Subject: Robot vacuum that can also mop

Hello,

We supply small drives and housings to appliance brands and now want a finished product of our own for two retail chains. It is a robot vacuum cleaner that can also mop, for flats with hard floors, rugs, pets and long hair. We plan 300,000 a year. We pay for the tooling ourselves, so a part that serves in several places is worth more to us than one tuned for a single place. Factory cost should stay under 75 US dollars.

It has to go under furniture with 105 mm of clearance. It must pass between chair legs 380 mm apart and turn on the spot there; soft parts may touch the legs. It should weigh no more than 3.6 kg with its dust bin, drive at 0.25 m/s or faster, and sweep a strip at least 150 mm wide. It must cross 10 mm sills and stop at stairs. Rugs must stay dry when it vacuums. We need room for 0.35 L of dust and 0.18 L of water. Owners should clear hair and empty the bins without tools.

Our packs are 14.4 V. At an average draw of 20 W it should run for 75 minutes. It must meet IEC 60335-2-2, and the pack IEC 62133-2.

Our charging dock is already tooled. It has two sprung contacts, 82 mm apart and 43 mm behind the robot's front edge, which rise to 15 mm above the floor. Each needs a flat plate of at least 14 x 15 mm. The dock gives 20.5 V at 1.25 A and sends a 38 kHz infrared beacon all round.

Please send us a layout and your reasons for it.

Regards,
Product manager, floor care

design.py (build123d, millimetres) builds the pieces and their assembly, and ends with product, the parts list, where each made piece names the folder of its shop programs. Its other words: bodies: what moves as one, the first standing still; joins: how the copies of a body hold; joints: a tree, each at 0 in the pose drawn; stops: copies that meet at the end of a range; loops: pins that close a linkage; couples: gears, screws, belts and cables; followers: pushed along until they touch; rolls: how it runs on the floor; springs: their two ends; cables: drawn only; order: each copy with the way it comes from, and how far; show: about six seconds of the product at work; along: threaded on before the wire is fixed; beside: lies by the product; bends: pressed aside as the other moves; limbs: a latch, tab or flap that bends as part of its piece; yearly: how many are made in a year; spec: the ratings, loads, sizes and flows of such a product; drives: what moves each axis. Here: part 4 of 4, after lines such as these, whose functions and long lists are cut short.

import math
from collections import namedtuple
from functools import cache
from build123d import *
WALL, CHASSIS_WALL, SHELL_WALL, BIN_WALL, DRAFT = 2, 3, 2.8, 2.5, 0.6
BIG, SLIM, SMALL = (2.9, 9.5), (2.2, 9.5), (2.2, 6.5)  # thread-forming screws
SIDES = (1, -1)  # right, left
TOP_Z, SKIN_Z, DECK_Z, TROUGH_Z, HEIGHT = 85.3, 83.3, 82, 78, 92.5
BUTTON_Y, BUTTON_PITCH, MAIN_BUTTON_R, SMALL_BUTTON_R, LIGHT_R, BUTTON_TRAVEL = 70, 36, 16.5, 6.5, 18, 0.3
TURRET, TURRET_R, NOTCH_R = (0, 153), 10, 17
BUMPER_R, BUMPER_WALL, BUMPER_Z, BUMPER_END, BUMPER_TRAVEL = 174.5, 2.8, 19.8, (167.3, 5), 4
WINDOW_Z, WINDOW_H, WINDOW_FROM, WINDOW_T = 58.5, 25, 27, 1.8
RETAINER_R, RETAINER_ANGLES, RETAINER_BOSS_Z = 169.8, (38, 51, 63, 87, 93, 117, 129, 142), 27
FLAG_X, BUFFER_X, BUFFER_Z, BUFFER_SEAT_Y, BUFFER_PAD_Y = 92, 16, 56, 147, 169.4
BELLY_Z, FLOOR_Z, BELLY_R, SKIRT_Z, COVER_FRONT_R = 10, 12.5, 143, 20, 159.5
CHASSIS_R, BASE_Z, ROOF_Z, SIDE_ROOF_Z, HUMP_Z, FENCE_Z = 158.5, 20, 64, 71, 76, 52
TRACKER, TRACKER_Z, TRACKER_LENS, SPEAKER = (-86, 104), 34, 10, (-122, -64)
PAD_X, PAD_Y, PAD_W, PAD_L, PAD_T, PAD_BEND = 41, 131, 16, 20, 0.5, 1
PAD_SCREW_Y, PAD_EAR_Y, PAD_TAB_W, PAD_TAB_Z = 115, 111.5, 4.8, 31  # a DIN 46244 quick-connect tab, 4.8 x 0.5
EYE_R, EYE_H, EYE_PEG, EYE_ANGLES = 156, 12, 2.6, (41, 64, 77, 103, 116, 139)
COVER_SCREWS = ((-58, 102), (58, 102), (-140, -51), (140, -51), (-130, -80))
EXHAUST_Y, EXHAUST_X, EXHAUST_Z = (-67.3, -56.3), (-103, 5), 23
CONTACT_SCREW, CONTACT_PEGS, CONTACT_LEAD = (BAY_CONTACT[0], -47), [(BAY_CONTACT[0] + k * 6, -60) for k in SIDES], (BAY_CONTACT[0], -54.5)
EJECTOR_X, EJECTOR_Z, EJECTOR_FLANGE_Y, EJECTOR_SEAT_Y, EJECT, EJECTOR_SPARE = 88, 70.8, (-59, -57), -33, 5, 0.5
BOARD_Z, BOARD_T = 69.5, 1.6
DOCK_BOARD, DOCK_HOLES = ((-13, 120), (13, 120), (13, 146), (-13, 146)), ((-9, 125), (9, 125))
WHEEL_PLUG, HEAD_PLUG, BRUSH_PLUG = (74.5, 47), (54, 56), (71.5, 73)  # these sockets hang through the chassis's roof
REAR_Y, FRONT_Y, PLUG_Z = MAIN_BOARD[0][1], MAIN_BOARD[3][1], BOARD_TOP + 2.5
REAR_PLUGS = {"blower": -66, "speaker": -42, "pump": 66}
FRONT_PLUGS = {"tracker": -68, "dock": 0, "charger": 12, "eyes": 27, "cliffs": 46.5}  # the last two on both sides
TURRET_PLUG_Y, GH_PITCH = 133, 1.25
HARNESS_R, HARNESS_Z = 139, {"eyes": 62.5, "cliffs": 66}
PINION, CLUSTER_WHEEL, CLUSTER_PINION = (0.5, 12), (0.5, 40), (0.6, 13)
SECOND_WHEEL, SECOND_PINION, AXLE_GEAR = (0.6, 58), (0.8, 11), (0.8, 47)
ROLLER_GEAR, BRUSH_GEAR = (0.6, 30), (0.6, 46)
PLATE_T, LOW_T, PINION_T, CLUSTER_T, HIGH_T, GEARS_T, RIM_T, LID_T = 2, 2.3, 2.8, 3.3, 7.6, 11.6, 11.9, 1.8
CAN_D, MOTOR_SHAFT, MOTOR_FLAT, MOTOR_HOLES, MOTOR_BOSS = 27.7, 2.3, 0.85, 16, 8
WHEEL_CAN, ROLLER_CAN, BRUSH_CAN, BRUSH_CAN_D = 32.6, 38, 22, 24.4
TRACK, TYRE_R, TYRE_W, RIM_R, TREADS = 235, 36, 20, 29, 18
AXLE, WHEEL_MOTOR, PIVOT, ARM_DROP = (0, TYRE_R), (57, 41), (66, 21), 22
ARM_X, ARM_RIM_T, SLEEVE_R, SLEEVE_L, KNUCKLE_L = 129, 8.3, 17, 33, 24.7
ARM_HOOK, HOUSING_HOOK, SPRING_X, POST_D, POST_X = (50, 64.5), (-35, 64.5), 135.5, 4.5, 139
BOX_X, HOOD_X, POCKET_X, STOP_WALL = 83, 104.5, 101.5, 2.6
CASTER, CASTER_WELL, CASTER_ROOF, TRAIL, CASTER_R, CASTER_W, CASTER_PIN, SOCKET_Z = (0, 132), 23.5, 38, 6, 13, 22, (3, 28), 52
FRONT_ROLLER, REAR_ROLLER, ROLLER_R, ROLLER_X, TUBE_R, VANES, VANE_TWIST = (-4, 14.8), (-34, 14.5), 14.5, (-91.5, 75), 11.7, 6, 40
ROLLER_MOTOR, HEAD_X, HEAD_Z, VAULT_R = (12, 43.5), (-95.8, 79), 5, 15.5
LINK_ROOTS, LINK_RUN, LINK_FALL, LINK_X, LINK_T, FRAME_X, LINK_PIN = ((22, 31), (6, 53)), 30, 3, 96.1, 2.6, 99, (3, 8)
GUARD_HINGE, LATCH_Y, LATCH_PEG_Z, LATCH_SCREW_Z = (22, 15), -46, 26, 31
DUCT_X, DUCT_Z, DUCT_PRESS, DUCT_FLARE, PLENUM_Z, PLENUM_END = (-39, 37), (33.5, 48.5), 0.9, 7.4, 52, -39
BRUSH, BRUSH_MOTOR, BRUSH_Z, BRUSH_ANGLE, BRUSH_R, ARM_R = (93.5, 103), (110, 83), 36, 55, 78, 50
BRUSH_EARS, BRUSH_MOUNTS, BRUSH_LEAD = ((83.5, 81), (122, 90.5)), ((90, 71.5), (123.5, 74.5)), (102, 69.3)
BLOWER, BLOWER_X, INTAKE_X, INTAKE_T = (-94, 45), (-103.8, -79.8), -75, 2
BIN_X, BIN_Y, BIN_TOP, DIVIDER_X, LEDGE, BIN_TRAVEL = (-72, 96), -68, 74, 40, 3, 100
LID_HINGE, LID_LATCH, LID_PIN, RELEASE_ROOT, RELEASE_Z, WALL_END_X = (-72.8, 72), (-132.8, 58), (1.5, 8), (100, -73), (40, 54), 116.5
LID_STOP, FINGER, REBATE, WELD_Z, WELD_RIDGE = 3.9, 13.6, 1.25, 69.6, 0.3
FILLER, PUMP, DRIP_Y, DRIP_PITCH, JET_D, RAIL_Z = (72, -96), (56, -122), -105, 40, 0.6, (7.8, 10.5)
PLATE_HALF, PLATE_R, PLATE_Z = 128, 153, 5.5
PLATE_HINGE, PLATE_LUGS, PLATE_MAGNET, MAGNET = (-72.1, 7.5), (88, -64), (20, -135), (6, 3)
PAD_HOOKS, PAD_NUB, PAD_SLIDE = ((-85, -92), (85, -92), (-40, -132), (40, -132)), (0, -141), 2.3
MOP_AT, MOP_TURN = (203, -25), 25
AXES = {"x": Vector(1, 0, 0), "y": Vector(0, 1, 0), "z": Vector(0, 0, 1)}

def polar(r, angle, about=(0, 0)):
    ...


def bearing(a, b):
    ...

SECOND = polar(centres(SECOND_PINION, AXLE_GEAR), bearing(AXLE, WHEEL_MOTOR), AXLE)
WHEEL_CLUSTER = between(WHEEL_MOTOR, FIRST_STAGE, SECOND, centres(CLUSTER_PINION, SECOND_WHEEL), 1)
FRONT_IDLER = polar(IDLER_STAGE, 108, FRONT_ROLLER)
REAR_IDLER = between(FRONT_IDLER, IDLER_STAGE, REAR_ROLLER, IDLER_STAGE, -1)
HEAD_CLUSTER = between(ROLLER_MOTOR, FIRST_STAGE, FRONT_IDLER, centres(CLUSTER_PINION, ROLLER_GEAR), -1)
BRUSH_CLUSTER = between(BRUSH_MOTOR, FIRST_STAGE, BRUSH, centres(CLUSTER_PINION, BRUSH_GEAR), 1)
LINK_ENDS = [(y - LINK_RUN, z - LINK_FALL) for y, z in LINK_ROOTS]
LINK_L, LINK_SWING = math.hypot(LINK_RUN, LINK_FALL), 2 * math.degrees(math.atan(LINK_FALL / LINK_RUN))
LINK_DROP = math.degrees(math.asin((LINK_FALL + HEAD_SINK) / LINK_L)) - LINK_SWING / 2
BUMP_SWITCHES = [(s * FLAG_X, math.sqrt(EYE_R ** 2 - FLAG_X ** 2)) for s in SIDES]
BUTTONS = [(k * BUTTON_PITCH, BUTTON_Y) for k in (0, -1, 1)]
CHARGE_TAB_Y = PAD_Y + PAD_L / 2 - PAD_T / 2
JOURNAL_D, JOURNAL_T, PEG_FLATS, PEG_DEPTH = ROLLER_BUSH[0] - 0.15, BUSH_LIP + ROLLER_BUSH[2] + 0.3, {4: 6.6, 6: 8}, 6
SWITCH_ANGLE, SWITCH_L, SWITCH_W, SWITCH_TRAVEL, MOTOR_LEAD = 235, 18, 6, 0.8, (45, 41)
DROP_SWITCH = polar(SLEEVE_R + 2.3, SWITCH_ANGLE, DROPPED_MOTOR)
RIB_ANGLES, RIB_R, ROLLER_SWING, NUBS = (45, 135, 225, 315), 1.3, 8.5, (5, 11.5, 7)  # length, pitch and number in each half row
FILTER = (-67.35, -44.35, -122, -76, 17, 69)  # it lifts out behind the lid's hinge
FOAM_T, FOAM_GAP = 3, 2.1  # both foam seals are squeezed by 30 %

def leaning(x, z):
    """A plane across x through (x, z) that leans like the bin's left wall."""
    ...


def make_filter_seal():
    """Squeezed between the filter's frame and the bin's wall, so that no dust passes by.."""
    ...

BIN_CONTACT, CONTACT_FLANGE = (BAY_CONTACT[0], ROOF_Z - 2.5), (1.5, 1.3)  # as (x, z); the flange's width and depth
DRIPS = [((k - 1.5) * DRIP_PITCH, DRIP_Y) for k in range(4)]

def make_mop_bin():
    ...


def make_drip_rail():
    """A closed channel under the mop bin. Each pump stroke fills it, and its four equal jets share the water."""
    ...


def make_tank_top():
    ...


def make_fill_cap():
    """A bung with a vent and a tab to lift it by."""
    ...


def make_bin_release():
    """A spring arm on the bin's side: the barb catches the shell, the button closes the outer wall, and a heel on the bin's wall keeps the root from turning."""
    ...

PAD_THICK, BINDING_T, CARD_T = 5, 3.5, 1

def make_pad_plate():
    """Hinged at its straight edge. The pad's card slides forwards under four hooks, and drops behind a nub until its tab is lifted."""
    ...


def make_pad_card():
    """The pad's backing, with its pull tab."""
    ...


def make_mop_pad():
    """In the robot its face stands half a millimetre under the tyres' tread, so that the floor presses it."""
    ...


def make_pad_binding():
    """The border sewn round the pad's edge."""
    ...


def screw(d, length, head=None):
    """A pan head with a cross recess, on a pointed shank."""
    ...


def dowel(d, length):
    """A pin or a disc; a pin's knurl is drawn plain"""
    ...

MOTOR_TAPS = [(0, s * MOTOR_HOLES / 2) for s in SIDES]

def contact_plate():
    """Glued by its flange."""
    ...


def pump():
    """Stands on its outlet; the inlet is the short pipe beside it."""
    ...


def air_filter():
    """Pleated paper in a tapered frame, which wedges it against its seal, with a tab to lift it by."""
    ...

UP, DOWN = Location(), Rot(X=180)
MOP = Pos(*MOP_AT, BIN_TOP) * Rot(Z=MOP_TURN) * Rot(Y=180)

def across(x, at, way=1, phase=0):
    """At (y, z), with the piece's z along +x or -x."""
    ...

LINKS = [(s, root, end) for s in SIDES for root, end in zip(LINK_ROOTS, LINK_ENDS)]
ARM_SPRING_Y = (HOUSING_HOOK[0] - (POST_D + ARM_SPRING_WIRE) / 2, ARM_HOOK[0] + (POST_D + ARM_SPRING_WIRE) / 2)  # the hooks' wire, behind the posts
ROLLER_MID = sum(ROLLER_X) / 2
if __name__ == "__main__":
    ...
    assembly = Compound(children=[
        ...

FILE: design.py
        *[place * across(x, LID_HINGE) * dowel(*LID_PIN) for x in (BIN_X[0], DIVIDER_X - LID_PIN[1] / 2) for place in (UP, MOP)],  # Lid pin
        UP * contact_plate(),  # Bin contacts-1
        *[place * air_filter() for place in (UP, MOP)],  # Filter
        *[place * leaning(FILTER[0] - FOAM_T, FILTER[5]) * make_filter_seal() for place in (UP, MOP)],  # Filter seal
        *[place * make_bin_release() for place in (UP, MOP)],  # Bin release
        *[place * Pos(*RELEASE_ROOT, RELEASE_Z[1] - WALL) * DOWN * screw(*SMALL) for place in (UP, MOP)],  # Release screw
        MOP * make_mop_bin(),  # Mop bin-1
        MOP * make_tank_top(),  # Tank top-1
        MOP * Pos(*FILLER, BIN_TOP) * make_fill_cap(),  # Fill cap-1
        MOP * Pos(*PUMP, BELLY_Z + 6) * pump(),  # Water pump-1
        MOP * contact_plate(),  # Mop contacts-1
        MOP * make_drip_rail(),  # Drip rail-1
        MOP * make_pad_plate(),  # Pad plate-1
        MOP * Pos(0, 0, PLATE_Z - CARD_T) * make_pad_card(),  # Pad card-1
        MOP * Pos(0, 0, PLATE_Z - CARD_T - PAD_THICK) * make_mop_pad(),  # Mop pad-1
        MOP * Pos(0, 0, PLATE_Z - CARD_T - BINDING_T) * make_pad_binding(),  # Pad binding-1
        *[MOP * across(x + s * 2, PLATE_HINGE, -s) * dowel(*LID_PIN) for s, x in zip(SIDES, PLATE_LUGS)],  # Plate pin
        *[MOP * Pos(*PLATE_MAGNET, z) * dowel(*MAGNET) for z in (BELLY_Z + 0.1, BELLY_Z - 0.1 - MAGNET[1])],  # Plate magnet
    ])


# ---------------------------------------------------------------- the product

def copies(name, first, last=None):
    """Copies 1 to first, or first to last."""
    return [f"{name}-{k}" for k in (range(first, last + 1) if last else range(1, first + 1))]


def one(*names):
    return [f"{name}-1" for name in names]


def made(name, material, finish, folder=None, **more):
    return {name: {"folder": folder or name.lower().replace(" ", "_"), "material": material, "finish": finish, **more}}


def bought(name, what, finish, grams, material="ABS", **more):
    return {name: {"bought": what, "finish": finish, "grams": grams, "material": material, **more}}


def standard(what, *names, finish="zinc steel"):
    return {name: {"bought": what, "finish": finish} for name in names}


def motor(name, what, grams, rotor_grams):
    what += f"; {MOTOR_SHAFT} mm shaft with a flat, two M2.5 holes {MOTOR_HOLES} mm apart"
    taps = [{"male": False, "d": 2.5, "pitch": 0.45, "from": [*at, 0], "to": [*at, -4.2]} for at in MOTOR_TAPS]
    return bought(name, what, "zinc steel", grams, "steel DC01", threads=taps) | bought(f"{name} rotor", what, "steel", rotor_grams, "steel C45")


def hinge(name, on, at, axis=(1, 0, 0), moves=None, **more):
    return {"name": name, "type": "hinge", "on": on, "moves": moves or name, "at": list(at), "axis": list(axis), **more}


def slide(name, on, at, axis, travel, **more):
    return {"name": name, "type": "slide", "on": on, "moves": name, "at": list(at), "axis": list(axis), "range": [0, travel], **more}


def geared(follows, drive, follower, driver, follower_gear, driver_gear):
    return {"follows": follows, "drive": drive, "ratio": -driver_gear[1] / follower_gear[1], "between": [follower, driver]}


def put(names, way=None, travel=30, **more):
    return {"put": [names] if isinstance(names, str) else names, **({"from": list(way), "travel": travel} if way else {}), **more}


def swung_in(roller, at):
    """The peg goes into its gear aslant, and the idle end swings up; the user changes a roller in the same way."""
    return put(roller, turn={"at": [HEAD_X[1] + PEG_DEPTH / 2, *at], "axis": [0, -1, 0], "angle": ROLLER_SWING}, path=[[-PEG_DEPTH, 0, 0], [0, 0, -40]])


def group(name, *steps):
    return {"group": name, "steps": list(steps)}


def lead(d, cores, *points, pitch=0):
    """Wires side by side round corners (x, y, z) on the frame, or (x, y, z, body); they end at the plug's pitch. Bends have a radius of four diameters or more."""
    spots, on = [Vector(*p[:3]) for p in points], [p[3] if len(p) > 3 else "frame" for p in points]
    runs = [(b - a).normalized() for a, b in zip(spots, spots[1:])]
    side = AXES["x"] if abs(runs[0].Z) > 0.99 else runs[0].cross(AXES["z"]).normalized()
    path = [(on[0], spots[0], runs[0], side)]
    for body, corner, before, after in zip(on[1:], spots[1:], runs, runs[1:]):
        angle = before.get_angle(after)
        back = (3.5 + len(cores) / 2) * d * math.tan(math.radians(angle) / 2) + 0.5
        path += [(body, corner - before * back, before, side)]
        side = side.rotate(Axis((0, 0, 0), before.cross(after)), angle)
        path += [(body, corner + after * back, after, side)]
    path += [(on[-1], spots[-1], runs[-1], side * max(pitch / d, 1))]
    return [{"d": d, "finish": finish, "through": [[body, [round(v, 2) for v in at + aside * d * (k - (len(cores) - 1) / 2)], [round(v, 3) for v in way]] for body, at, way, aside in path]}
            for k, finish in enumerate(cores)]


def to_front(name, aside=0):
    return (FRONT_PLUGS[name] + aside, FRONT_Y + 12, PLUG_Z), (FRONT_PLUGS[name] + aside, FRONT_Y, PLUG_Z)


def to_rear(name, aside=0):
    return (REAR_PLUGS[name] + aside, REAR_Y - 14, PLUG_Z), (REAR_PLUGS[name] + aside, REAR_Y, PLUG_Z)


def sensor_lead(s, plug, lane, cores, *start):
    """From a sensor on the right half, or its mirror image, along one of three lanes of the harness behind the fence, to its own poles of the plug."""
    r, z, aside = HARNESS_R + 3 * lane, HARNESS_Z[plug], (1 - lane) * {"eyes": 4, "cliffs": 3.5}[plug] * GH_PITCH
    first, last = bearing((0, 0), start[-1]) + 3, math.degrees(math.acos((FRONT_PLUGS[plug] + aside) / r))
    arc = [(*polar(r, a), z) for a in range(round(first), round(last) - 6, 12)]
    points = [*start, *arc, (*polar(r, last), z), *to_front(plug, aside)]
    return lead(0.7, cores, *[(s * x, y, z) for x, y, z in points], pitch=GH_PITCH)


BLACK, GRAPHITE, GREY, GREEN, WHITE = "#17181a plastic", "#3a3a3b plastic", "#6d7074 plastic", "#62c022 plastic", "#ebe8dc plastic"
POM = "acetal (POM)"
ABOVE, BELOW, RIGHT, LEFT, AHEAD, BEHIND = (0, 0, 1), (0, 0, -1), (1, 0, 0), (-1, 0, 0), (0, 1, 0), (0, -1, 0)
GUARD_OPEN, LID_OPEN, PLATE_OPEN = 90, int(2 * math.degrees(math.atan(LID_STOP / WALL))), 90
RELEASE_BEND, LATCH_BEND, LID_LATCH_BEND = 5, 6, 7.5

pieces = (
    made("Chassis", "PC-ABS", BLACK) | made("Shell", "PC-ABS", "#262626 plastic") | made("Top ring", "ABS", "#8b8d8d plastic") | made("Centre disc", "ABS", "#686b73 plastic")
    | made("Badge", "ABS", BLACK) | made("Light ring", "PC", "white plastic") | made("Main button", "PC", "#70737a plastic") | made("Small button", "PC", "#85878c plastic")
    | made("Bottom cover", "PC-ABS", "#222223 plastic") | made("Exhaust duct", "PC-ABS", BLACK)
    | made("Bumper", "PC-ABS", GRAPHITE) | made("Bumper window", "PC", "#0b090c plastic") | made("Turret lens", "PC", "#0b090c plastic") | made("Turret cap", "PC", "#6a6a6a plastic")
    | made("Retainer", "PC-ABS", BLACK) | made("Bumper leaf spring", "stainless spring steel 301", "stainless steel", flexible=True) | made("Buffer spring", "spring steel", "zinc steel")
    | made("Main board", "FR4", "green") | made("Radio card", "FR4", "green") | made("Dock sensor board", "FR4", "green") | made("Charging pad", "brass C260", "nickel")
    | made("Right wheel housing", "PC-ABS", GREY) | made("Left wheel housing", "PC-ABS", GREY) | made("Right wheel arm", "PC-ABS", BLACK) | made("Left wheel arm", "PC-ABS", BLACK)
    | made("Right arm cover", "PC-ABS", BLACK) | made("Left arm cover", "PC-ABS", BLACK) | made("Arm pivot", "cold-heading steel C10C", "zinc steel") | made("Arm spring", "spring steel", "zinc steel")
    | made("Motor pinion", "PA6", WHITE) | made("Cluster gear", POM, WHITE) | made("Second gear", "PA6", WHITE) | made("Axle gear", POM, WHITE)
    | made("Wheel axle", "stainless steel 304", "stainless steel") | made("Wheel hub", "PC-ABS", "#2c2d30 plastic") | made("Tyre", "rubber NR", "#4c4d52 plastic")
    | made("Caster fork", POM, BLACK) | made("Caster stem", "cold-heading steel C10C", "zinc steel") | made("Caster roller", "PA6", GRAPHITE)
    | made("Head frame", "PC-ABS", BLACK) | made("Head link", POM, BLACK) | made("Head housing", "PC-ABS", "#2a2a2c plastic") | made("Plenum", "PC-ABS", BLACK) | made("Duct", "rubber EPDM", "black rubber")
    | made("Head gear case", POM, GREY) | made("Head gear cover", POM, GREY) | made("Front idler gear", "PA6", WHITE) | made("Rear idler gear", POM, WHITE)
    | made("Hex roller gear", POM, WHITE) | made("Square roller gear", "PA6", WHITE)
    | made("Front roller", "rubber EPDM", "#2c7a2e plastic", "roller_tube") | made("Rear roller", "rubber EPDM", "#7be01c plastic", "roller_tube")
    | made("Hex plug", POM, GREY) | made("Square plug", POM, GREY) | made("Idle plug", POM, GREY) | made("Roller shaft", "stainless steel 304", "stainless steel") | made("Bearing cap", POM, "#a9adb0 plastic")
    | made("Roller guard", "PC-ABS", GRAPHITE) | made("Guard latch", POM, GREEN)
    | made("Brush gear case", POM, GREY) | made("Brush gear cover", POM, GREY) | made("Brush gear", "PA6", WHITE) | made("Brush hub", POM, GREEN) | made("Brush arms", "TPE", "#2b2b2b plastic")
    | made("Intake plate", "ABS", BLACK) | made("Intake gasket", "foam", "dark grey foam") | made("Filter seal", "foam", "dark grey foam")
    | made("Dust bin", "PC-ABS", "#454344 plastic") | made("Bin top", "PC-ABS", "#454344 plastic") | made("Bin lid", "PC", "#5b5b60 plastic") | made("Bin release", POM, "#2b2b2c plastic")
    | made("Mop bin", "PC-ABS", "#4f4c4c plastic") | made("Tank top", "PC-ABS", "#4f4c4c plastic") | made("Fill cap", "silicone", "#3f8fc4 plastic")
    | made("Ejector", POM, BLACK) | made("Ejector spring", "spring steel", "zinc steel") | made("Drip rail", "PC-ABS", "#4f4c4c plastic")
    | made("Pad plate", "ABS", BLACK) | made("Pad card", "PP", "#4a86b0 plastic") | made("Mop pad", "fabric", "#bfc1bf fabric") | made("Pad binding", "fabric", "#8d9094 fabric")
    | standard("TAPPING 2.9x9.5", "Shell screw", "Cover screw", finish="blackened steel") | standard("TAPPING 2.9x9.5", "Housing screw", "Frame screw")
    | standard("TAPPING 2.2x6.5", "Retainer screw", finish="blackened steel") | standard("TAPPING 2.2x9.5", "Head case screw")
    | standard("TAPPING 2.2x6.5", "Leaf screw", "Board screw", "Arm screw", "Head cover screw", "Brush cover screw", "Brush case screw", "Intake screw", "Blower screw", "Release screw", "Latch screw", "Sensor screw", "Switch screw", "Pad screw", "Contact screw")
    | bought("Keeper screw", "thread-forming screw 2.2 x 6.5 with a 6.5 flange head", "zinc steel", 0.35, "steel C45", threads=[{"male": True, "d": SMALL[0], "pitch": -0.8, "from": [0, 0, 0], "to": [0, 0, -SMALL[1]]}])
    | standard("ISO7045 M2.5x5", "Motor screw") | standard("MAGNET 6x3", "Plate magnet", finish="nickel")
    | bought("Gear pin", "steel pin 2 x 14, knurled at one end", "steel", 0.35, "steel C45") | bought("Caster pin", "steel pin 3 x 28, knurled in the middle", "steel", 1.5, "steel C45")
    | bought("Link pin", "steel pin 3 x 8, knurled in the middle", "steel", 0.4, "steel C45") | bought("Guard pin", "steel pin 3 x 8, knurled at one end", "steel", 0.4, "steel C45")
    | {name: bought(name, "stainless pin 1.5 x 8, knurled at one end", "stainless steel", 0.1, "stainless steel 304")[name] for name in ("Lid pin", "Plate pin")}
    | bought("Bush", "sintered bronze bush 5x8x4, oil filled", "bronze", 0.9, "sintered bronze") | bought("Roller bush", "sintered bronze bush 12x15x4, oil filled", "bronze", 1.7, "sintered bronze")
    | motor("Wheel motor", "brushed DC motor 365, 14.4 V 6 W, 5200 rpm, with suppression capacitors, PTC cut-out and magnetic encoder", 52, 24)
    | motor("Roller motor", "brushed DC motor 385, 14.4 V 14 W, 9200 rpm, with suppression capacitors and PTC cut-out", 58, 28)
    | motor("Brush motor", "brushed DC motor 320, 14.4 V 2 W, 3800 rpm, with suppression capacitors and PTC cut-out", 26, 11)
    | bought("Blower", "centrifugal blower with brushless motor, driver and Hall sensor, 14.4 V 12 W, 15000 rpm", BLACK, 110, "PBT-GF30")
    | bought("Blower impeller", "centrifugal blower with brushless motor, driver and Hall sensor, 14.4 V 12 W, 15000 rpm", GRAPHITE, 30, "PBT-GF30")
    | bought("Battery", "lithium-ion battery pack 14.4 V 1.8 Ah 26 Wh, with protection circuit and thermistor", "#a9d24a plastic", 230)
    | bought("Battery connector", "4-pole blade connector for a battery, 3.96 mm, 10 A", BLACK, 3, "PBT-GF30")
    | bought("Card connector", "8-pole right-angle pin header, 2.54 mm", BLACK, 1, "PBT-GF30") | bought("Card socket", "8-pole right-angle socket strip, 2.54 mm", BLACK, 1.5, "PBT-GF30")
    | bought("Button switch", "tactile switch 6 x 6 x 5, 1.6 N", BLACK, 0.2, "PA6") | bought("Switch plunger", "tactile switch 6 x 6 x 5, 1.6 N", GREY, 0.05, "PA6")
    | bought("Cliff sensor", "infrared cliff sensor, emitter and receiver, 3.3 V, four wires", "#59616b plastic", 5) | bought("Proximity sensor", "infrared proximity sensor, emitter and receiver, 3.3 V, four wires", BLACK, 1.5)
    | bought("Bump switch", "slotted optical switch, 3.3 V, three wires", BLACK, 1.2) | bought("Drop switch", "sealed micro switch, 30 V 0.1 A", BLACK, 1) | bought("Drop plunger", "sealed micro switch, 30 V 0.1 A", WHITE, 0.02, POM)
    | bought("Floor tracker", "optical floor tracking sensor module, 3.3 V", BLACK, 6) | bought("Speaker", "speaker 28 mm, 8 ohm 0.5 W", GRAPHITE, 6)
    | bought("Turret receiver", "all-round infrared receiver 38 kHz, 3.3 V, with a 3-pole socket", BLACK, 1) | bought("Dirt sensor", "piezo impact sensor 15 mm", "brass", 1, "brass C260")
    | bought("Bay contacts", "3-pole spring-pin connector, 1 A", BLACK, 2, "PBT-GF30")
    | bought("Mop contacts", "3-pole sealed contact plate, 1 A, with a 2.2 kohm coding resistor", "nickel", 1.5, "PBT-GF30") | bought("Bin contacts", "3-pole sealed contact plate, 1 A, with a 10 kohm coding resistor", "nickel", 1.5, "PBT-GF30")
    | bought("Water pump", "submersible diaphragm pump 14.4 V 1 W with check valve, 20 ml/min", WHITE, 18)
    | bought("Filter", "pleated air filter cassette 52 x 46 x 23", "#e8e8e0 plastic", 12) | bought("Bristles", "tuft of nylon bristles", "#d9d9d6 plastic", 0.2, "PA6", flexible=True)
)

PLATE_COPIES = one("Pad plate", "Pad card", "Mop pad", "Pad binding") + copies("Plate pin", 2) + ["Plate magnet-2"]
MOP_COPIES = one("Mop bin", "Tank top", "Fill cap", "Water pump", "Mop contacts", "Drip rail", "Plate magnet") + [f"{n}-2" for n in ("Bin lid", "Lid pin", "Filter", "Filter seal", "Bin release", "Release screw")] + ["Lid pin-4"] + PLATE_COPIES
mop_way = lambda way: [round(v, 4) for v in (Rot(Z=MOP_TURN) * Rot(Y=180) * Pos(*way)).position]
in_mop = lambda *points: [tuple((MOP * Pos(*p)).position) for p in points]
LINK_NAMES = [f"{side} {height} link" for side in ("right", "left") for height in ("lower", "upper")]

bodies = {
    "frame": one("Chassis"),
    "bumper": one("Bumper", "Bumper window", "Turret lens", "Turret cap", "Turret receiver", "Retainer") + copies("Retainer screw", len(RETAINER_ANGLES)),
    "clean button": one("Main button", "Switch plunger"), "home button": ["Small button-1", "Switch plunger-2"], "spot button": ["Small button-2", "Switch plunger-3"],
    "caster": one("Caster fork", "Caster stem"), "caster roller": one("Caster roller", "Caster pin"), "ejector": one("Ejector"),
    **{name: [f"Head link-{k}", *copies("Link pin", 2 * k - 1, 2 * k)] for k, name in enumerate(LINK_NAMES, 1)},
    "head": one("Head housing", "Plenum", "Duct", "Dirt sensor", "Head gear case", "Head gear cover", "Roller motor", "Guard latch", "Latch screw") + copies("Head cover screw", 3) + copies("Head case screw", 2)
    + copies("Motor screw", 5, 6) + copies("Gear pin", 5, 7) + copies("Bush", 5, 6) + copies("Roller bush", 2) + copies("Bearing cap", 2),
    "guard": one("Roller guard") + copies("Guard pin", 2),
    "front roller": one("Front roller", "Hex plug", "Idle plug", "Roller shaft", "Hex roller gear"),
    "rear roller": one("Rear roller", "Square plug", "Square roller gear") + ["Idle plug-2", "Roller shaft-2"],
    "front idler": one("Front idler gear"), "rear idler": one("Rear idler gear"), "head cluster": ["Cluster gear-3"], "roller rotor": ["Roller motor rotor-1", "Motor pinion-3"],
    "side brush": one("Brush gear", "Brush hub", "Brush arms") + copies("Bristles", 3), "brush cluster": ["Cluster gear-4"], "brush rotor": ["Brush motor rotor-1", "Motor pinion-4"],
    "impeller": one("Blower impeller"),
    "bin": one("Dust bin", "Bin top", "Lid pin", "Filter", "Filter seal", "Bin release", "Release screw", "Bin contacts") + ["Lid pin-3"], "bin lid": one("Bin lid"),
    "pad plate": PLATE_COPIES,
}

gear_x = HEAD_X[1] + HIGH_T
joints = [
    slide("bumper", "frame", (0, BUMPER_R, WINDOW_Z), BEHIND, BUMPER_TRAVEL),  # it also swings a little for a knock on one side
    *[slide(name, "frame", (*at, TOP_Z), BELOW, BUTTON_TRAVEL, holds_by=[f"Button switch-{k}", f"Switch plunger-{k}"]) for k, (name, at) in enumerate(zip(("clean button", "home button", "spot button"), BUTTONS), 1)],
    hinge("caster", "frame", (*CASTER, CASTER_ROOF), ABOVE), hinge("caster roller", "caster", (0, CASTER[1] - TRAIL, CASTER_R)),
    hinge("head float", "frame", (LINK_X, *LINK_ROOTS[0]), LEFT, LINK_NAMES[0], range=[-LINK_DROP, LINK_SWING], lifted=True, holds_by="load"),  # the floor carries it
    hinge("head", LINK_NAMES[0], (LINK_X, *LINK_ENDS[0])),
    *[hinge(name, "frame", (s * LINK_X, *root), LEFT) for name, (s, root, end) in list(zip(LINK_NAMES, LINKS))[1:]],
    hinge("guard", "head", (0, *GUARD_HINGE), range=[0, GUARD_OPEN], after={"guard latch": LATCH_BEND}, lifted=True, holds_by=["Guard latch-1", "Roller guard-1"]),
    hinge("front roller", "head", (ROLLER_MID, *FRONT_ROLLER)), hinge("rear roller", "head", (ROLLER_MID, *REAR_ROLLER)),
    hinge("front idler", "head", (gear_x, *FRONT_IDLER)), hinge("rear idler", "head", (gear_x, *REAR_IDLER)), hinge("head cluster", "head", (gear_x, *HEAD_CLUSTER)), hinge("roller rotor", "head", (HEAD_X[1], *ROLLER_MOTOR)),
    *[hinge(name, "frame", (*at[::-1], BRUSH_Z - HIGH_T), ABOVE) for name, at in (("side brush", BRUSH), ("brush cluster", BRUSH_CLUSTER), ("brush rotor", BRUSH_MOTOR))],
    hinge("impeller", "frame", (BLOWER_X[0], *BLOWER), LEFT),
    slide("bin", "frame", (0, BIN_Y, BLOWER[1]), BEHIND, BIN_TRAVEL, comes_out=True, after={"bin release": RELEASE_BEND}, holds_by=one("Bin release", "Shell")),
    slide("ejector", "frame", (EJECTOR_X, EJECTOR_FLANGE_Y[0], EJECTOR_Z), BEHIND, EJECT) | {"range": [-EJECTOR_SPARE, EJECT]},
    hinge("bin lid", "bin", (0, *LID_HINGE), LEFT, range=[0, LID_OPEN], after={"bin release": RELEASE_BEND, "bin": BIN_TRAVEL, "lid latch": LID_LATCH_BEND}, holds_by=one("Bin lid", "Dust bin")),
    hinge("pad plate", "frame", *in_mop((0, *PLATE_HINGE)), mop_way(RIGHT), range=[0, PLATE_OPEN], holds_by=copies("Plate magnet", 2)),
]
stops = [{"joint": "bumper", "at": at, "between": one("Bumper", "Shell")} for at in (0, BUMPER_TRAVEL)]
stops += [{"joint": "head float", "at": at, "between": ["Link pin-2", "Head frame-1"]} for at in (-LINK_DROP, LINK_SWING)]
stops += [{"joint": "ejector", "at": at, "between": one("Ejector", "Chassis")} for at in (-EJECTOR_SPARE, EJECT)]
stops += [{"joint": "bin", "at": 0, "between": one("Dust bin", "Shell")}]
couples = [
    geared("front idler", "front roller", "Front idler gear-1", "Hex roller gear-1", ROLLER_GEAR, ROLLER_GEAR),
    geared("rear idler", "front idler", "Rear idler gear-1", "Front idler gear-1", ROLLER_GEAR, ROLLER_GEAR),
    geared("rear roller", "rear idler", "Square roller gear-1", "Rear idler gear-1", ROLLER_GEAR, ROLLER_GEAR),
    geared("head cluster", "front idler", "Cluster gear-3", "Front idler gear-1", CLUSTER_PINION, ROLLER_GEAR),
    geared("roller rotor", "head cluster", "Motor pinion-3", "Cluster gear-3", PINION, CLUSTER_WHEEL),
    geared("brush cluster", "side brush", "Cluster gear-4", "Brush gear-1", CLUSTER_PINION, BRUSH_GEAR),
    geared("brush rotor", "brush cluster", "Motor pinion-4", "Cluster gear-4", PINION, CLUSTER_WHEEL),
]
drives = [
    {"joint": "front roller", "by": one("Roller motor", "Roller motor rotor"), "rated": 0.09, "peak": 0.24, "speed": 7200},
    {"joint": "side brush", "by": one("Brush motor", "Brush motor rotor"), "rated": 0.03, "peak": 0.1, "speed": 1900},
    {"joint": "impeller", "by": one("Blower", "Blower impeller"), "rated": 0.005, "peak": 0.012, "speed": 90000},
]
springs = [{"copy": f"Buffer spring-{k}", "from": ["frame", [s * BUFFER_X, BUFFER_SEAT_Y, BUFFER_Z]], "to": ["bumper", [s * BUFFER_X, BUFFER_PAD_Y, BUFFER_Z]]} for k, s in enumerate(SIDES, 1)]
springs += [{"copy": "Ejector spring-1", "from": ["ejector", [EJECTOR_X, EJECTOR_FLANGE_Y[1], EJECTOR_Z]], "to": ["frame", [EJECTOR_X, EJECTOR_SEAT_Y, EJECTOR_Z]]}]

joins = [
    ["Top ring-1", "Shell-1", "snap"], ["Badge-1", "Centre disc-1", "glue"], ["Exhaust duct-1", "Bottom cover-1", "weld"], ["Speaker-1", "Chassis-1", "glue"],
    ["Bumper window-1", "Bumper-1", "glue"], ["Turret lens-1", "Bumper-1", "glue"], ["Turret cap-1", "Turret lens-1", "weld"],
    *[[c, "Chassis-1", "press"] for c in copies("Proximity sensor", 6) + copies("Bump switch", 2)],
    *[[c, "Main board-1", "solder"] for c in copies("Button switch", 3) + one("Battery connector", "Card connector")], ["Card socket-1", "Radio card-1", "solder"],
    ["Caster stem-1", "Caster fork-1", "press"], ["Caster stem-1", "Chassis-1", "snap"], ["Caster pin-1", "Caster roller-1", "press"], ["Caster pin-1", "Caster fork-1", "snap"],
    *[[f"Bearing cap-{k}", f"Roller shaft-{k}", "snap"] for k in (1, 2)],
    *[[f"Link pin-{k}", f"Head link-{(k + 1) // 2}", "press"] for k in range(1, 9)],
    ["Plenum-1", "Head housing-1", "weld"], ["Duct-1", "Plenum-1", "glue"], ["Dirt sensor-1", "Plenum-1", "glue"],
    *[[c, "Roller guard-1", "press"] for c in copies("Guard pin", 2)], *[[c, "Head gear case-1", "press"] for c in copies("Gear pin", 5, 7) + copies("Roller bush", 2)], *[[c, "Head gear cover-1", "press"] for c in copies("Bush", 5, 6)],
    ["Motor pinion-3", "Roller motor rotor-1", "press"], ["Motor pinion-4", "Brush motor rotor-1", "press"], ["Gear pin-8", "Brush gear case-1", "press"],
    *[[plug, other, "press"] for k, (tube, drive) in enumerate((("Front roller-1", "Hex plug-1"), ("Rear roller-1", "Square plug-1")), 1) for plug in (drive, f"Idle plug-{k}") for other in (tube, f"Roller shaft-{k}")],
    ["Brush hub-1", "Brush gear-1", "snap"], ["Brush arms-1", "Brush hub-1", "press"], *[["Brush arms-1", c, "overmould"] for c in copies("Bristles", 3)],
    ["Intake gasket-1", "Intake plate-1", "glue"], ["Bin top-1", "Dust bin-1", "weld"], ["Lid pin-1", "Dust bin-1", "press"], ["Lid pin-3", "Bin top-1", "press"], ["Bin contacts-1", "Dust bin-1", "glue"],
    ["Lid pin-4", "Tank top-1", "press"], ["Drip rail-1", "Mop bin-1", "glue"],
    ["Tank top-1", "Mop bin-1", "weld"], ["Fill cap-1", "Tank top-1", "press"], ["Lid pin-2", "Mop bin-1", "press"], ["Water pump-1", "Mop bin-1", "glue"], ["Mop contacts-1", "Mop bin-1", "glue"],
    *[[f"Filter seal-{k}", f"Filter-{k}", "glue"] for k in (1, 2)], ["Filter-2", "Bin lid-2", "rests"], ["Bin lid-2", "Mop bin-1", "snap"],
    ["Plate magnet-1", "Mop bin-1", "glue"], ["Plate magnet-2", "Pad plate-1", "glue"], *[[c, "Pad plate-1", "press"] for c in copies("Plate pin", 2)],
    ["Pad card-1", "Pad plate-1", "snap"], ["Mop pad-1", "Pad card-1", "sew"], ["Pad binding-1", "Mop pad-1", "sew"],
]

order, followers = [], [{"joint": "ejector", "between": one("Ejector", "Dust bin"), "toward": 1}]
for k, (s, side) in enumerate(zip(SIDES, ("right", "left")), 1):
    arm, cover, housing = one(f"{side.title()} wheel arm", f"{side.title()} arm cover", f"{side.title()} wheel housing")
    can, rotor, pinion, cluster, second, gear, axle, hub, tyre, pivot, spring, switch, plunger = [f"{n}-{k}" for n in (
        "Wheel motor", "Wheel motor rotor", "Motor pinion", "Cluster gear", "Second gear", "Axle gear", "Wheel axle", "Wheel hub", "Tyre", "Arm pivot", "Arm spring", "Drop switch", "Drop plunger")]
    pins, bushes, motor_fixing, keepers = [copies(n, 2 * k - 1, 2 * k) for n in ("Gear pin", "Bush", "Motor screw", "Keeper screw")]
    cover_fixing, out, inward, x = copies("Arm screw", 3 * k - 2, 3 * k), (s, 0, 0), (-s, 0, 0), s * ARM_X
    bodies |= {f"{side} arm": [arm, cover, can, *pins, *bushes, *motor_fixing, *cover_fixing, keepers[1]], f"{side} wheel": [hub, tyre, axle, gear],
               f"{side} second gear": [second], f"{side} cluster": [cluster], f"{side} rotor": [rotor, pinion], f"{side} plunger": [plunger]}
    joints += [hinge(f"{side} arm", "frame", (x, *PIVOT), range=[0, ARM_DROP], lifted=True), hinge(f"{side} wheel", f"{side} arm", (s * TRACK / 2, *AXLE), LEFT),
               *[hinge(f"{side} {name}", f"{side} arm", (x, *at), LEFT) for name, at in (("second gear", SECOND), ("cluster", WHEEL_CLUSTER), ("rotor", WHEEL_MOTOR))],
               slide(f"{side} plunger", "frame", (s * (BOX_X + SWITCH_L - 1.2), *DROP_SWITCH), (0, *polar(1, SWITCH_ANGLE)), SWITCH_TRAVEL + 0.3)]
    followers += [{"joint": f"{side} plunger", "between": [plunger, arm], "toward": -1}]
    stops += [{"joint": f"{side} arm", "at": at, "between": [arm, housing]} for at in (0, ARM_DROP)]
    couples += [geared(f"{side} second gear", f"{side} wheel", second, gear, SECOND_PINION, AXLE_GEAR), geared(f"{side} cluster", f"{side} second gear", cluster, second, CLUSTER_PINION, SECOND_WHEEL),
                geared(f"{side} rotor", f"{side} cluster", pinion, cluster, PINION, CLUSTER_WHEEL)]
    drives += [{"joint": f"{side} wheel", "by": [can, rotor], "rated": 0.4, "peak": 1, "speed": 490}]
    springs += [{"copy": spring, "from": ["frame", [s * SPRING_X, ARM_SPRING_Y[0], ARM_HOOK[1]]], "to": [f"{side} arm", [s * SPRING_X, ARM_SPRING_Y[1], ARM_HOOK[1]]]}]
    joins += [[a, b, "press"] for a, b in ((pins[0], arm), (pins[1], arm), (bushes[0], arm), (bushes[1], cover), (pinion, rotor), (gear, axle), (hub, axle), (tyre, hub), (pivot, housing))]
    order += [
        group(f"{side} cover", put(cover), put(bushes[1], inward)),
        group(f"{side} wheel", put(hub), put(tyre, out)),
        group(f"{side} arm", put(arm), put([bushes[0], *pins], out), put([can, rotor], inward, 50), put(motor_fixing, out), put(pinion, out), put(axle, out, 45), put(gear, out), put(cluster, out), put(second, out),
              put(f"@{side} cover", out), put(cover_fixing, out), put(f"@{side} wheel", inward)),
        group(f"{side} module", put(housing), put([switch, plunger], out, 70), put(f"Switch screw-{k}", inward), put(f"@{side} arm", out, 70), put(pivot, out, 70), put(spring, out), put(keepers, out)),
    ]

order += [
    group("front roller", put("Front roller-1"), put("Roller shaft-1", RIGHT, 190), put("Hex plug-1", RIGHT), put("Idle plug-1", LEFT), put("Bearing cap-1", LEFT)),
    group("rear roller", put("Rear roller-1"), put("Roller shaft-2", RIGHT, 190), put("Square plug-1", RIGHT), put("Idle plug-2", LEFT), put("Bearing cap-2", LEFT)),
    group("head cover", put("Head gear cover-1"), put(copies("Bush", 5, 6), RIGHT)),
    group("head gearbox", put("Head gear case-1"), put(copies("Gear pin", 5, 7) + copies("Roller bush", 2), RIGHT), put(one("Roller motor", "Roller motor rotor"), LEFT), put(copies("Motor screw", 5, 6), RIGHT), put("Motor pinion-3", RIGHT),
          put("Cluster gear-3", RIGHT), put(one("Front idler gear", "Square roller gear"), RIGHT), put(one("Rear idler gear", "Hex roller gear"), RIGHT), put("@head cover", RIGHT), put(copies("Head cover screw", 3), RIGHT)),
    group("head", put("Head housing-1"), put("@head gearbox", RIGHT, 60), put(copies("Head case screw", 2), LEFT, 12), swung_in("@front roller", FRONT_ROLLER), swung_in("@rear roller", REAR_ROLLER),
          put("Plenum-1", ABOVE, 40), put("Duct-1", BEHIND), put("Dirt sensor-1", ABOVE), put("Roller guard-1", BELOW), put("Guard pin-1", RIGHT), put("Guard pin-2", LEFT), put("Guard latch-1", LEFT), put("Latch screw-1", LEFT),
          put(copies("Head link", 2), RIGHT), put(copies("Head link", 3, 4), LEFT), put("Head frame-1", ABOVE, 50), put(copies("Link pin", 4), RIGHT), put(copies("Link pin", 5, 8), LEFT)),
    group("brush drive", put("Brush gear case-1"), put("Gear pin-8", BELOW), put(one("Brush motor", "Brush motor rotor"), ABOVE), put(copies("Motor screw", 7, 8), BELOW), put("Motor pinion-4", BELOW),
          put("Cluster gear-4", BELOW), put("Brush gear-1", BELOW), put("Brush gear cover-1", BELOW), put(copies("Brush cover screw", 2), BELOW)),
    group("brush arms", put(copies("Bristles", 3)), put("Brush arms-1", ABOVE)),
    group("side brush", put("Brush hub-1"), put("@brush arms", ABOVE)),
    group("caster roller", put("Caster roller-1"), put("Caster pin-1", RIGHT)),
    group("caster", put("Caster fork-1"), put("Caster stem-1", ABOVE), put("@caster roller", BELOW)),
    group("ejector", put("Ejector-1"), put("Ejector spring-1", AHEAD)),
    group("radio card", put("Radio card-1"), put("Card socket-1", ABOVE)),
    group("blower", put("Intake plate-1"), put(one("Blower", "Blower impeller"), LEFT), put(copies("Blower screw", 3), LEFT, 50), put("Intake gasket-1", RIGHT)),
    group("main board", put("Main board-1"), put("Battery connector-1", BELOW), *[put([f"Button switch-{k}", f"Switch plunger-{k}"], ABOVE) for k in (1, 2, 3)], put("Card connector-1", ABOVE), put("@radio card", BEHIND)),
    group("bumper", put("Bumper-1"), put("Bumper window-1", AHEAD, 120), put("Turret receiver-1", ABOVE), put("Turret lens-1", ABOVE), put("Turret cap-1", ABOVE)),
    group("bottom cover", put("Bottom cover-1"), put("Exhaust duct-1", ABOVE)),
    group("filter", put("Filter-1"), put("Filter seal-1", LEFT)), group("second filter", put("Filter-2"), put("Filter seal-2", mop_way(LEFT))),
    group("bin top", put("Bin top-1"), put("Lid pin-3", LEFT), put("Bin lid-1", LEFT)),
    group("tank top", put("Tank top-1"), put("Lid pin-4", mop_way(LEFT)), put("Bin lid-2", mop_way(LEFT))),
    group("dust bin", put("Dust bin-1"), put("@filter", ABOVE, 70), put("Bin contacts-1", AHEAD), put("@bin top", ABOVE, 40), put("Lid pin-1", LEFT), put("Bin release-1", RIGHT), put("Release screw-1", BELOW, 50)),
    group("pad", put("Pad card-1"), put("Mop pad-1", ABOVE), put("Pad binding-1", ABOVE)),
    group("pad plate", put("Pad plate-1"), put("Plate magnet-2", BELOW)),
    group("mop bin", put("Mop bin-1"), put("@second filter", BELOW, 70), put("Water pump-1", BELOW, 70), put("Mop contacts-1", mop_way(AHEAD)), put("@tank top", BELOW, 40), put("Lid pin-2", mop_way(LEFT)), put("Fill cap-1", BELOW),
          put("Bin release-2", mop_way(RIGHT)), put("Release screw-2", ABOVE, 50), put(one("Plate magnet", "Drip rail"), ABOVE),
          put("@pad plate", ABOVE), put("Plate pin-1", mop_way(RIGHT), 50), put("Plate pin-2", mop_way(LEFT), 75), put("@pad", path=[mop_way((0, -PAD_SLIDE, 0)), [0, 0, 30]])),
    # All leads that plug in on top of the boards are laid before the shell goes on; the blower's is plugged through the shell, and the modules' from below
    put("Chassis-1"), put(copies("Charging pad", 2) + one("Bay contacts"), BELOW, 60), put(copies("Pad screw", 2) + one("Contact screw"), BELOW, 60),
    put(copies("Cliff sensor", 4) + copies("Proximity sensor", 6) + copies("Bump switch", 2) + one("Floor tracker", "Speaker"), ABOVE, 70), put(copies("Sensor screw", 5), ABOVE, 60),
    put("@ejector", ABOVE), put("Bumper leaf spring-1", ABOVE, 50), put(copies("Leaf screw", 2), ABOVE, 50), put(copies("Buffer spring", 2), ABOVE),
    put("@main board", ABOVE), put("Dock sensor board-1", ABOVE), put(copies("Board screw", 8), ABOVE),
    put("Shell-1", ABOVE, 70), put(copies("Shell screw", 6), ABOVE), put("@blower", BELOW, 80), put(copies("Intake screw", 2), ABOVE),
    put(one("Main button") + copies("Small button", 2), ABOVE), put("Light ring-1", ABOVE), put("Centre disc-1", ABOVE), put("Badge-1", ABOVE), put("Top ring-1", ABOVE),
    put("@bumper", ABOVE, 80), put("Retainer-1", BELOW), put(copies("Retainer screw", len(RETAINER_ANGLES)), BELOW),
    put("@brush drive", BELOW, 70), put(copies("Brush case screw", 2), BELOW, 40),
    put("@right module", BELOW, 80), put("@left module", BELOW, 80), put(copies("Housing screw", 4), BELOW, 75),
    put("@head", BELOW, 70), put(copies("Frame screw", 4), BELOW, 70), put("Battery-1", BELOW, 70), put("@bottom cover", BELOW), put(copies("Cover screw", len(COVER_SCREWS)), BELOW),
    put("@caster", BELOW, 60), put("@side brush", BELOW), put("@dust bin", BEHIND, 110), put("@mop bin", ABOVE, 100),
]

# Rails: VBAT 14.4 V (12 to 16.8 V), 8.5 A at peak, from the battery through its 10 A blade connector, a 10 A fuse and a shunt; 3.3 V 1 A from the main board's step-down converter;
# 20.5 V 1.25 A from the dock through the charging pads to a BQ24610 charger (1 A, then 16.8 V, with the pack's thermistor and a timer), which runs on the dock alone and so wakes a flat pack.
# Wheel motors (1.6 A peak): a current-limiting DRV8871 bridge each, and encoders. Roller motor (3 A) and brush motor (0.9 A): a DRV8870 bridge each, whose shunt the controller reads to find a jam.
# Blower (1 A): its own driver on VBAT, with speed and tacho lines. Pump (0.1 A): a high-side MOSFET, through the bay's contacts, whose middle pin reads which bin is in, or none.
# The clean button, a cliff, a dropped wheel, a jam or a missing bin stops all drives; the drop switches also lie on the break inputs of the timer of rollers and side brush.
# Without firmware, the clean button also sets a latch, which opens a MOSFET between VBAT and all drives, the blower too; only a fresh pulse from the controller, once the button is let go, closes it.
# With the mop bin in, blower and rollers stay off.
# Speaker: a transistor stage. Encoders, drop, bump, cliff, proximity and dirt sensors, the floor tracker and the infrared receivers: 3.3 V, each on inputs of the controller,
# by the leads below
# Where a lead has a polarity, red is the supply and dark the ground; its cores stand in the order in which they meet the plug's poles
RED, DARK, PALE, YELLOW, BLUE = "#b02020 plastic", "black rubber", "#d8d8d0 plastic", "#d8b828 plastic", "#2850a8 plastic"
POWER, SIGNAL, THREE, FOUR = (RED, DARK), (PALE, DARK), (RED, PALE, DARK), (RED, YELLOW, PALE, DARK)
(head_x, head_y), (brush_y, brush_x), (contact_x, contact_z) = HEAD_PLUG, BRUSH_LEAD, BIN_CONTACT

leads = [
    lead(1, (RED, DARK, YELLOW, PALE), (BLOWER_X[0] - 2.4, -82, 57), (BLOWER_X[0] - 2.4, -65.4, PLUG_Z), (-82, -40, PLUG_Z), *to_rear("blower"), pitch=2),
    lead(1, SIGNAL, (-113, -60, BASE_Z + CHASSIS_WALL + 5), (-113, -60, 69.5), (-95, -52, 69.5), (-62, -20, 70.5), *to_rear("speaker")),
    lead(1.3, POWER, (HEAD_X[1] - ROLLER_CAN, 18, 40, "head"), (29, 18, 40, "head"), (33, 32, 40), (47, 35, 40), (head_x - 2, head_y - 2.5, 42), (head_x, head_y - 2.5, BOARD_Z), pitch=2.5),
    lead(0.7, SIGNAL, (7.5, -22, PLENUM_Z + 1.6, "head"), (22, -22, PLENUM_Z + 1.6, "head"), (24, 8, 48, "head"), (27, 33, 43), (45, 36, 43), (head_x - 6, head_y + 2.5, 43), (head_x, head_y + 2.5, 54), (head_x, head_y + 2.5, BOARD_Z), pitch=2.5),
    lead(1, THREE, (*CONTACT_LEAD, ROOF_Z), (*CONTACT_LEAD, PLUG_Z), *to_rear("pump"), pitch=2),
    lead(1, POWER, *in_mop((PUMP[0], PUMP[1] + 4, BELLY_Z + 42), (PUMP[0], PUMP[1] + 4, contact_z), (contact_x, -84, contact_z), (contact_x, BIN_Y - 4, contact_z))),
    lead(0.7, FOUR[::-1], (-78, 110, TRACKER_Z + CHASSIS_WALL + 9), (-78, 110, 52), (-68, 121, 62), *to_front("tracker"), pitch=GH_PITCH),
    lead(1.1, POWER, (83, 102, BRUSH_Z + BRUSH_CAN), (83, 102, 66), (brush_x, brush_y, 66), (brush_x, brush_y, 29), (brush_x, BRUSH_PLUG[1], 29), (*BRUSH_PLUG, BOARD_Z), pitch=2),
    *[lead(1.6, [core], (s * PAD_X, CHARGE_TAB_Y, PAD_TAB_Z), (s * PAD_X, CHARGE_TAB_Y, 50), (s * 30, FRONT_Y + 7.5, 50), (FRONT_PLUGS["charger"] + s, FRONT_Y + 7.5, 50),
           (FRONT_PLUGS["charger"] + s, FRONT_Y + 7.5, PLUG_Z), (FRONT_PLUGS["charger"] + s, FRONT_Y, PLUG_Z)) for s, core in zip(SIDES, POWER)],
    lead(GH_PITCH, (RED, YELLOW, PALE, BLUE, DARK), *to_front("dock")),
    # a loop lets the turret's plug be drawn up through the shell
    lead(0.7, THREE[::-1], (*TURRET, TROUGH_Z + 0.6, "bumper"), (*TURRET, PLUG_Z), (9, 144, PLUG_Z), (40, TURRET_PLUG_Y + 9, PLUG_Z), (40, TURRET_PLUG_Y, PLUG_Z), (DOCK_BOARD[1][0], TURRET_PLUG_Y, PLUG_Z), pitch=GH_PITCH),
]
for s, side in zip(SIDES, ("right", "left")):
    (x, y), encoder_x, eye_z = (s * WHEEL_PLUG[0], WHEEL_PLUG[1]), s * (ARM_X - WHEEL_CAN - 1.6), HARNESS_Z["eyes"]
    leads += [
        lead(1.1, POWER, (encoder_x, *polar(9.6, 190, WHEEL_MOTOR), f"{side} arm"), (x, y + s * 2, MOTOR_LEAD[1] - 3), (x, y + s * 5, BOARD_Z), pitch=2),
        lead(0.7, (PALE, RED, DARK), (encoder_x, *polar(9.6, 170, WHEEL_MOTOR), f"{side} arm"), (x, y - s * 2, MOTOR_LEAD[1]), (x, y, BOARD_Z), pitch=2),
        lead(0.7, SIGNAL, (s * 87.1, *polar(-2.2, SWITCH_ANGLE, DROP_SWITCH)), (s * 87.1, y - 4, MOTOR_LEAD[1] - 4), (x + s * 2, y - 4, MOTOR_LEAD[1] - 3), (x, y - s * 5, BOARD_Z), pitch=2),
        *[sensor_lead(s, "eyes", lane, FOUR, (*polar(EYE_R - 4, a), eye_z)) for lane, a in enumerate(EYE_ANGLES[:3])],
        sensor_lead(s, "cliffs", 0, FOUR[::-1], (*polar(161.5, 27), BASE_Z + 16), (*polar(161.5, 27), 44), (*polar(161.5, 33), 58), (*polar(150, 35.5), HARNESS_Z["cliffs"])),
        sensor_lead(s, "cliffs", 1, THREE, (*polar(EYE_R - 4, bearing((0, 0), BUMP_SWITCHES[0])), eye_z)),
        sensor_lead(s, "cliffs", 2, FOUR[::-1], (*polar(161, 71.5), BASE_Z + 16), (*polar(161, 71.5), HARNESS_Z["cliffs"])),
    ]
cables = [wire for wires in leads for wire in wires]
flows = [
    {"of": "air", "in": [ROLLER_MID, -19, 28], "out": [-62, sum(EXHAUST_Y) / 2, BELLY_Z + 1.2], "bore": 5},
    {"of": "water", **{end: [round(v, 2) for v in at] for end, at in zip(("in", "out"), in_mop((*FILLER, 50), (*DRIPS[0], PLATE_Z + 1)))}, "bore": 1.2},
]

product = {
    "name": "Robot vacuum and mop",
    "yearly": 300000,
    "pieces": pieces, "bodies": bodies, "joins": joins, "joints": joints, "stops": stops, "couples": couples, "followers": followers, "drives": drives, "springs": springs, "cables": cables, "order": order,
    "loops": [{"between": [name, "head"], "at": [s * LINK_X, *end], "axis": [1, 0, 0]} for name, (s, root, end) in list(zip(LINK_NAMES, LINKS))[1:]],
    "limbs": [{"name": "bin release", "of": "Bin release-1", "box": [[RELEASE_ROOT[0] - 1, -140, SKIRT_Z], [WALL_END_X + 1, RELEASE_ROOT[1] - 7, BIN_TOP]], "at": [RELEASE_ROOT[0] + 0.7, RELEASE_ROOT[1] - 7, sum(RELEASE_Z) / 2], "axis": [0, 0, -1], "range": [0, RELEASE_BEND]},
              {"name": "lid latch", "of": "Bin lid-1", "box": [[BIN_X[0], LID_LATCH[0] - 8, LID_LATCH[1] - FINGER - 1], [BIN_X[0] + 6, LID_LATCH[0] + 8, BIN_TOP - WALL - 0.2]], "at": [BIN_X[0] + 3.5, LID_LATCH[0], BIN_TOP - WALL - 0.2], "axis": [0, -1, 0], "range": [0, LID_LATCH_BEND]},
              {"name": "guard latch", "of": "Guard latch-1", "box": [[HEAD_X[0] - 5, LATCH_Y - 5, 0], [HEAD_X[0] + 1, LATCH_Y + 5, LATCH_PEG_Z - 3]], "at": [HEAD_X[0] - 1.9, LATCH_Y, LATCH_PEG_Z - 3], "axis": [0, 1, 0], "range": [0, LATCH_BEND]}],
    "bends": [["Bumper leaf spring-1", "Bumper-1"], ["Duct-1", "Dust bin-1"], ["Intake gasket-1", "Dust bin-1"]],
    "rolls": {"along": [0, 1, 0], "wheels": [["right wheel", "Tyre-1"], ["left wheel", "Tyre-2"], ["caster roller", "Caster roller-1"]]},
    "beside": MOP_COPIES,
    "show": [
        {"move": {"clean button": BUTTON_TRAVEL}, "seconds": 0.3}, {"move": {"clean button": 0}, "light": True, "seconds": 0.3},
        {"move": {"roll": 300, "side brush": 1080, "front roller": -2160, "impeller": 3600}, "seconds": 3, "steady": True},
        {"move": {"bumper": BUMPER_TRAVEL, "head float": LINK_SWING}, "seconds": 0.4},
        {"move": {"roll": 0, "bumper": 0, "head float": 0, "caster": 180, "side brush": 1800, "front roller": -3600, "impeller": 6000}, "seconds": 2},
    ],
    "spec": {"grams": 3200, "size": [None, None, HEIGHT], "volts": 14.4, "watts": 20, "run_hours": 1.25, "flows": flows},  # the robot with its dust bin
}
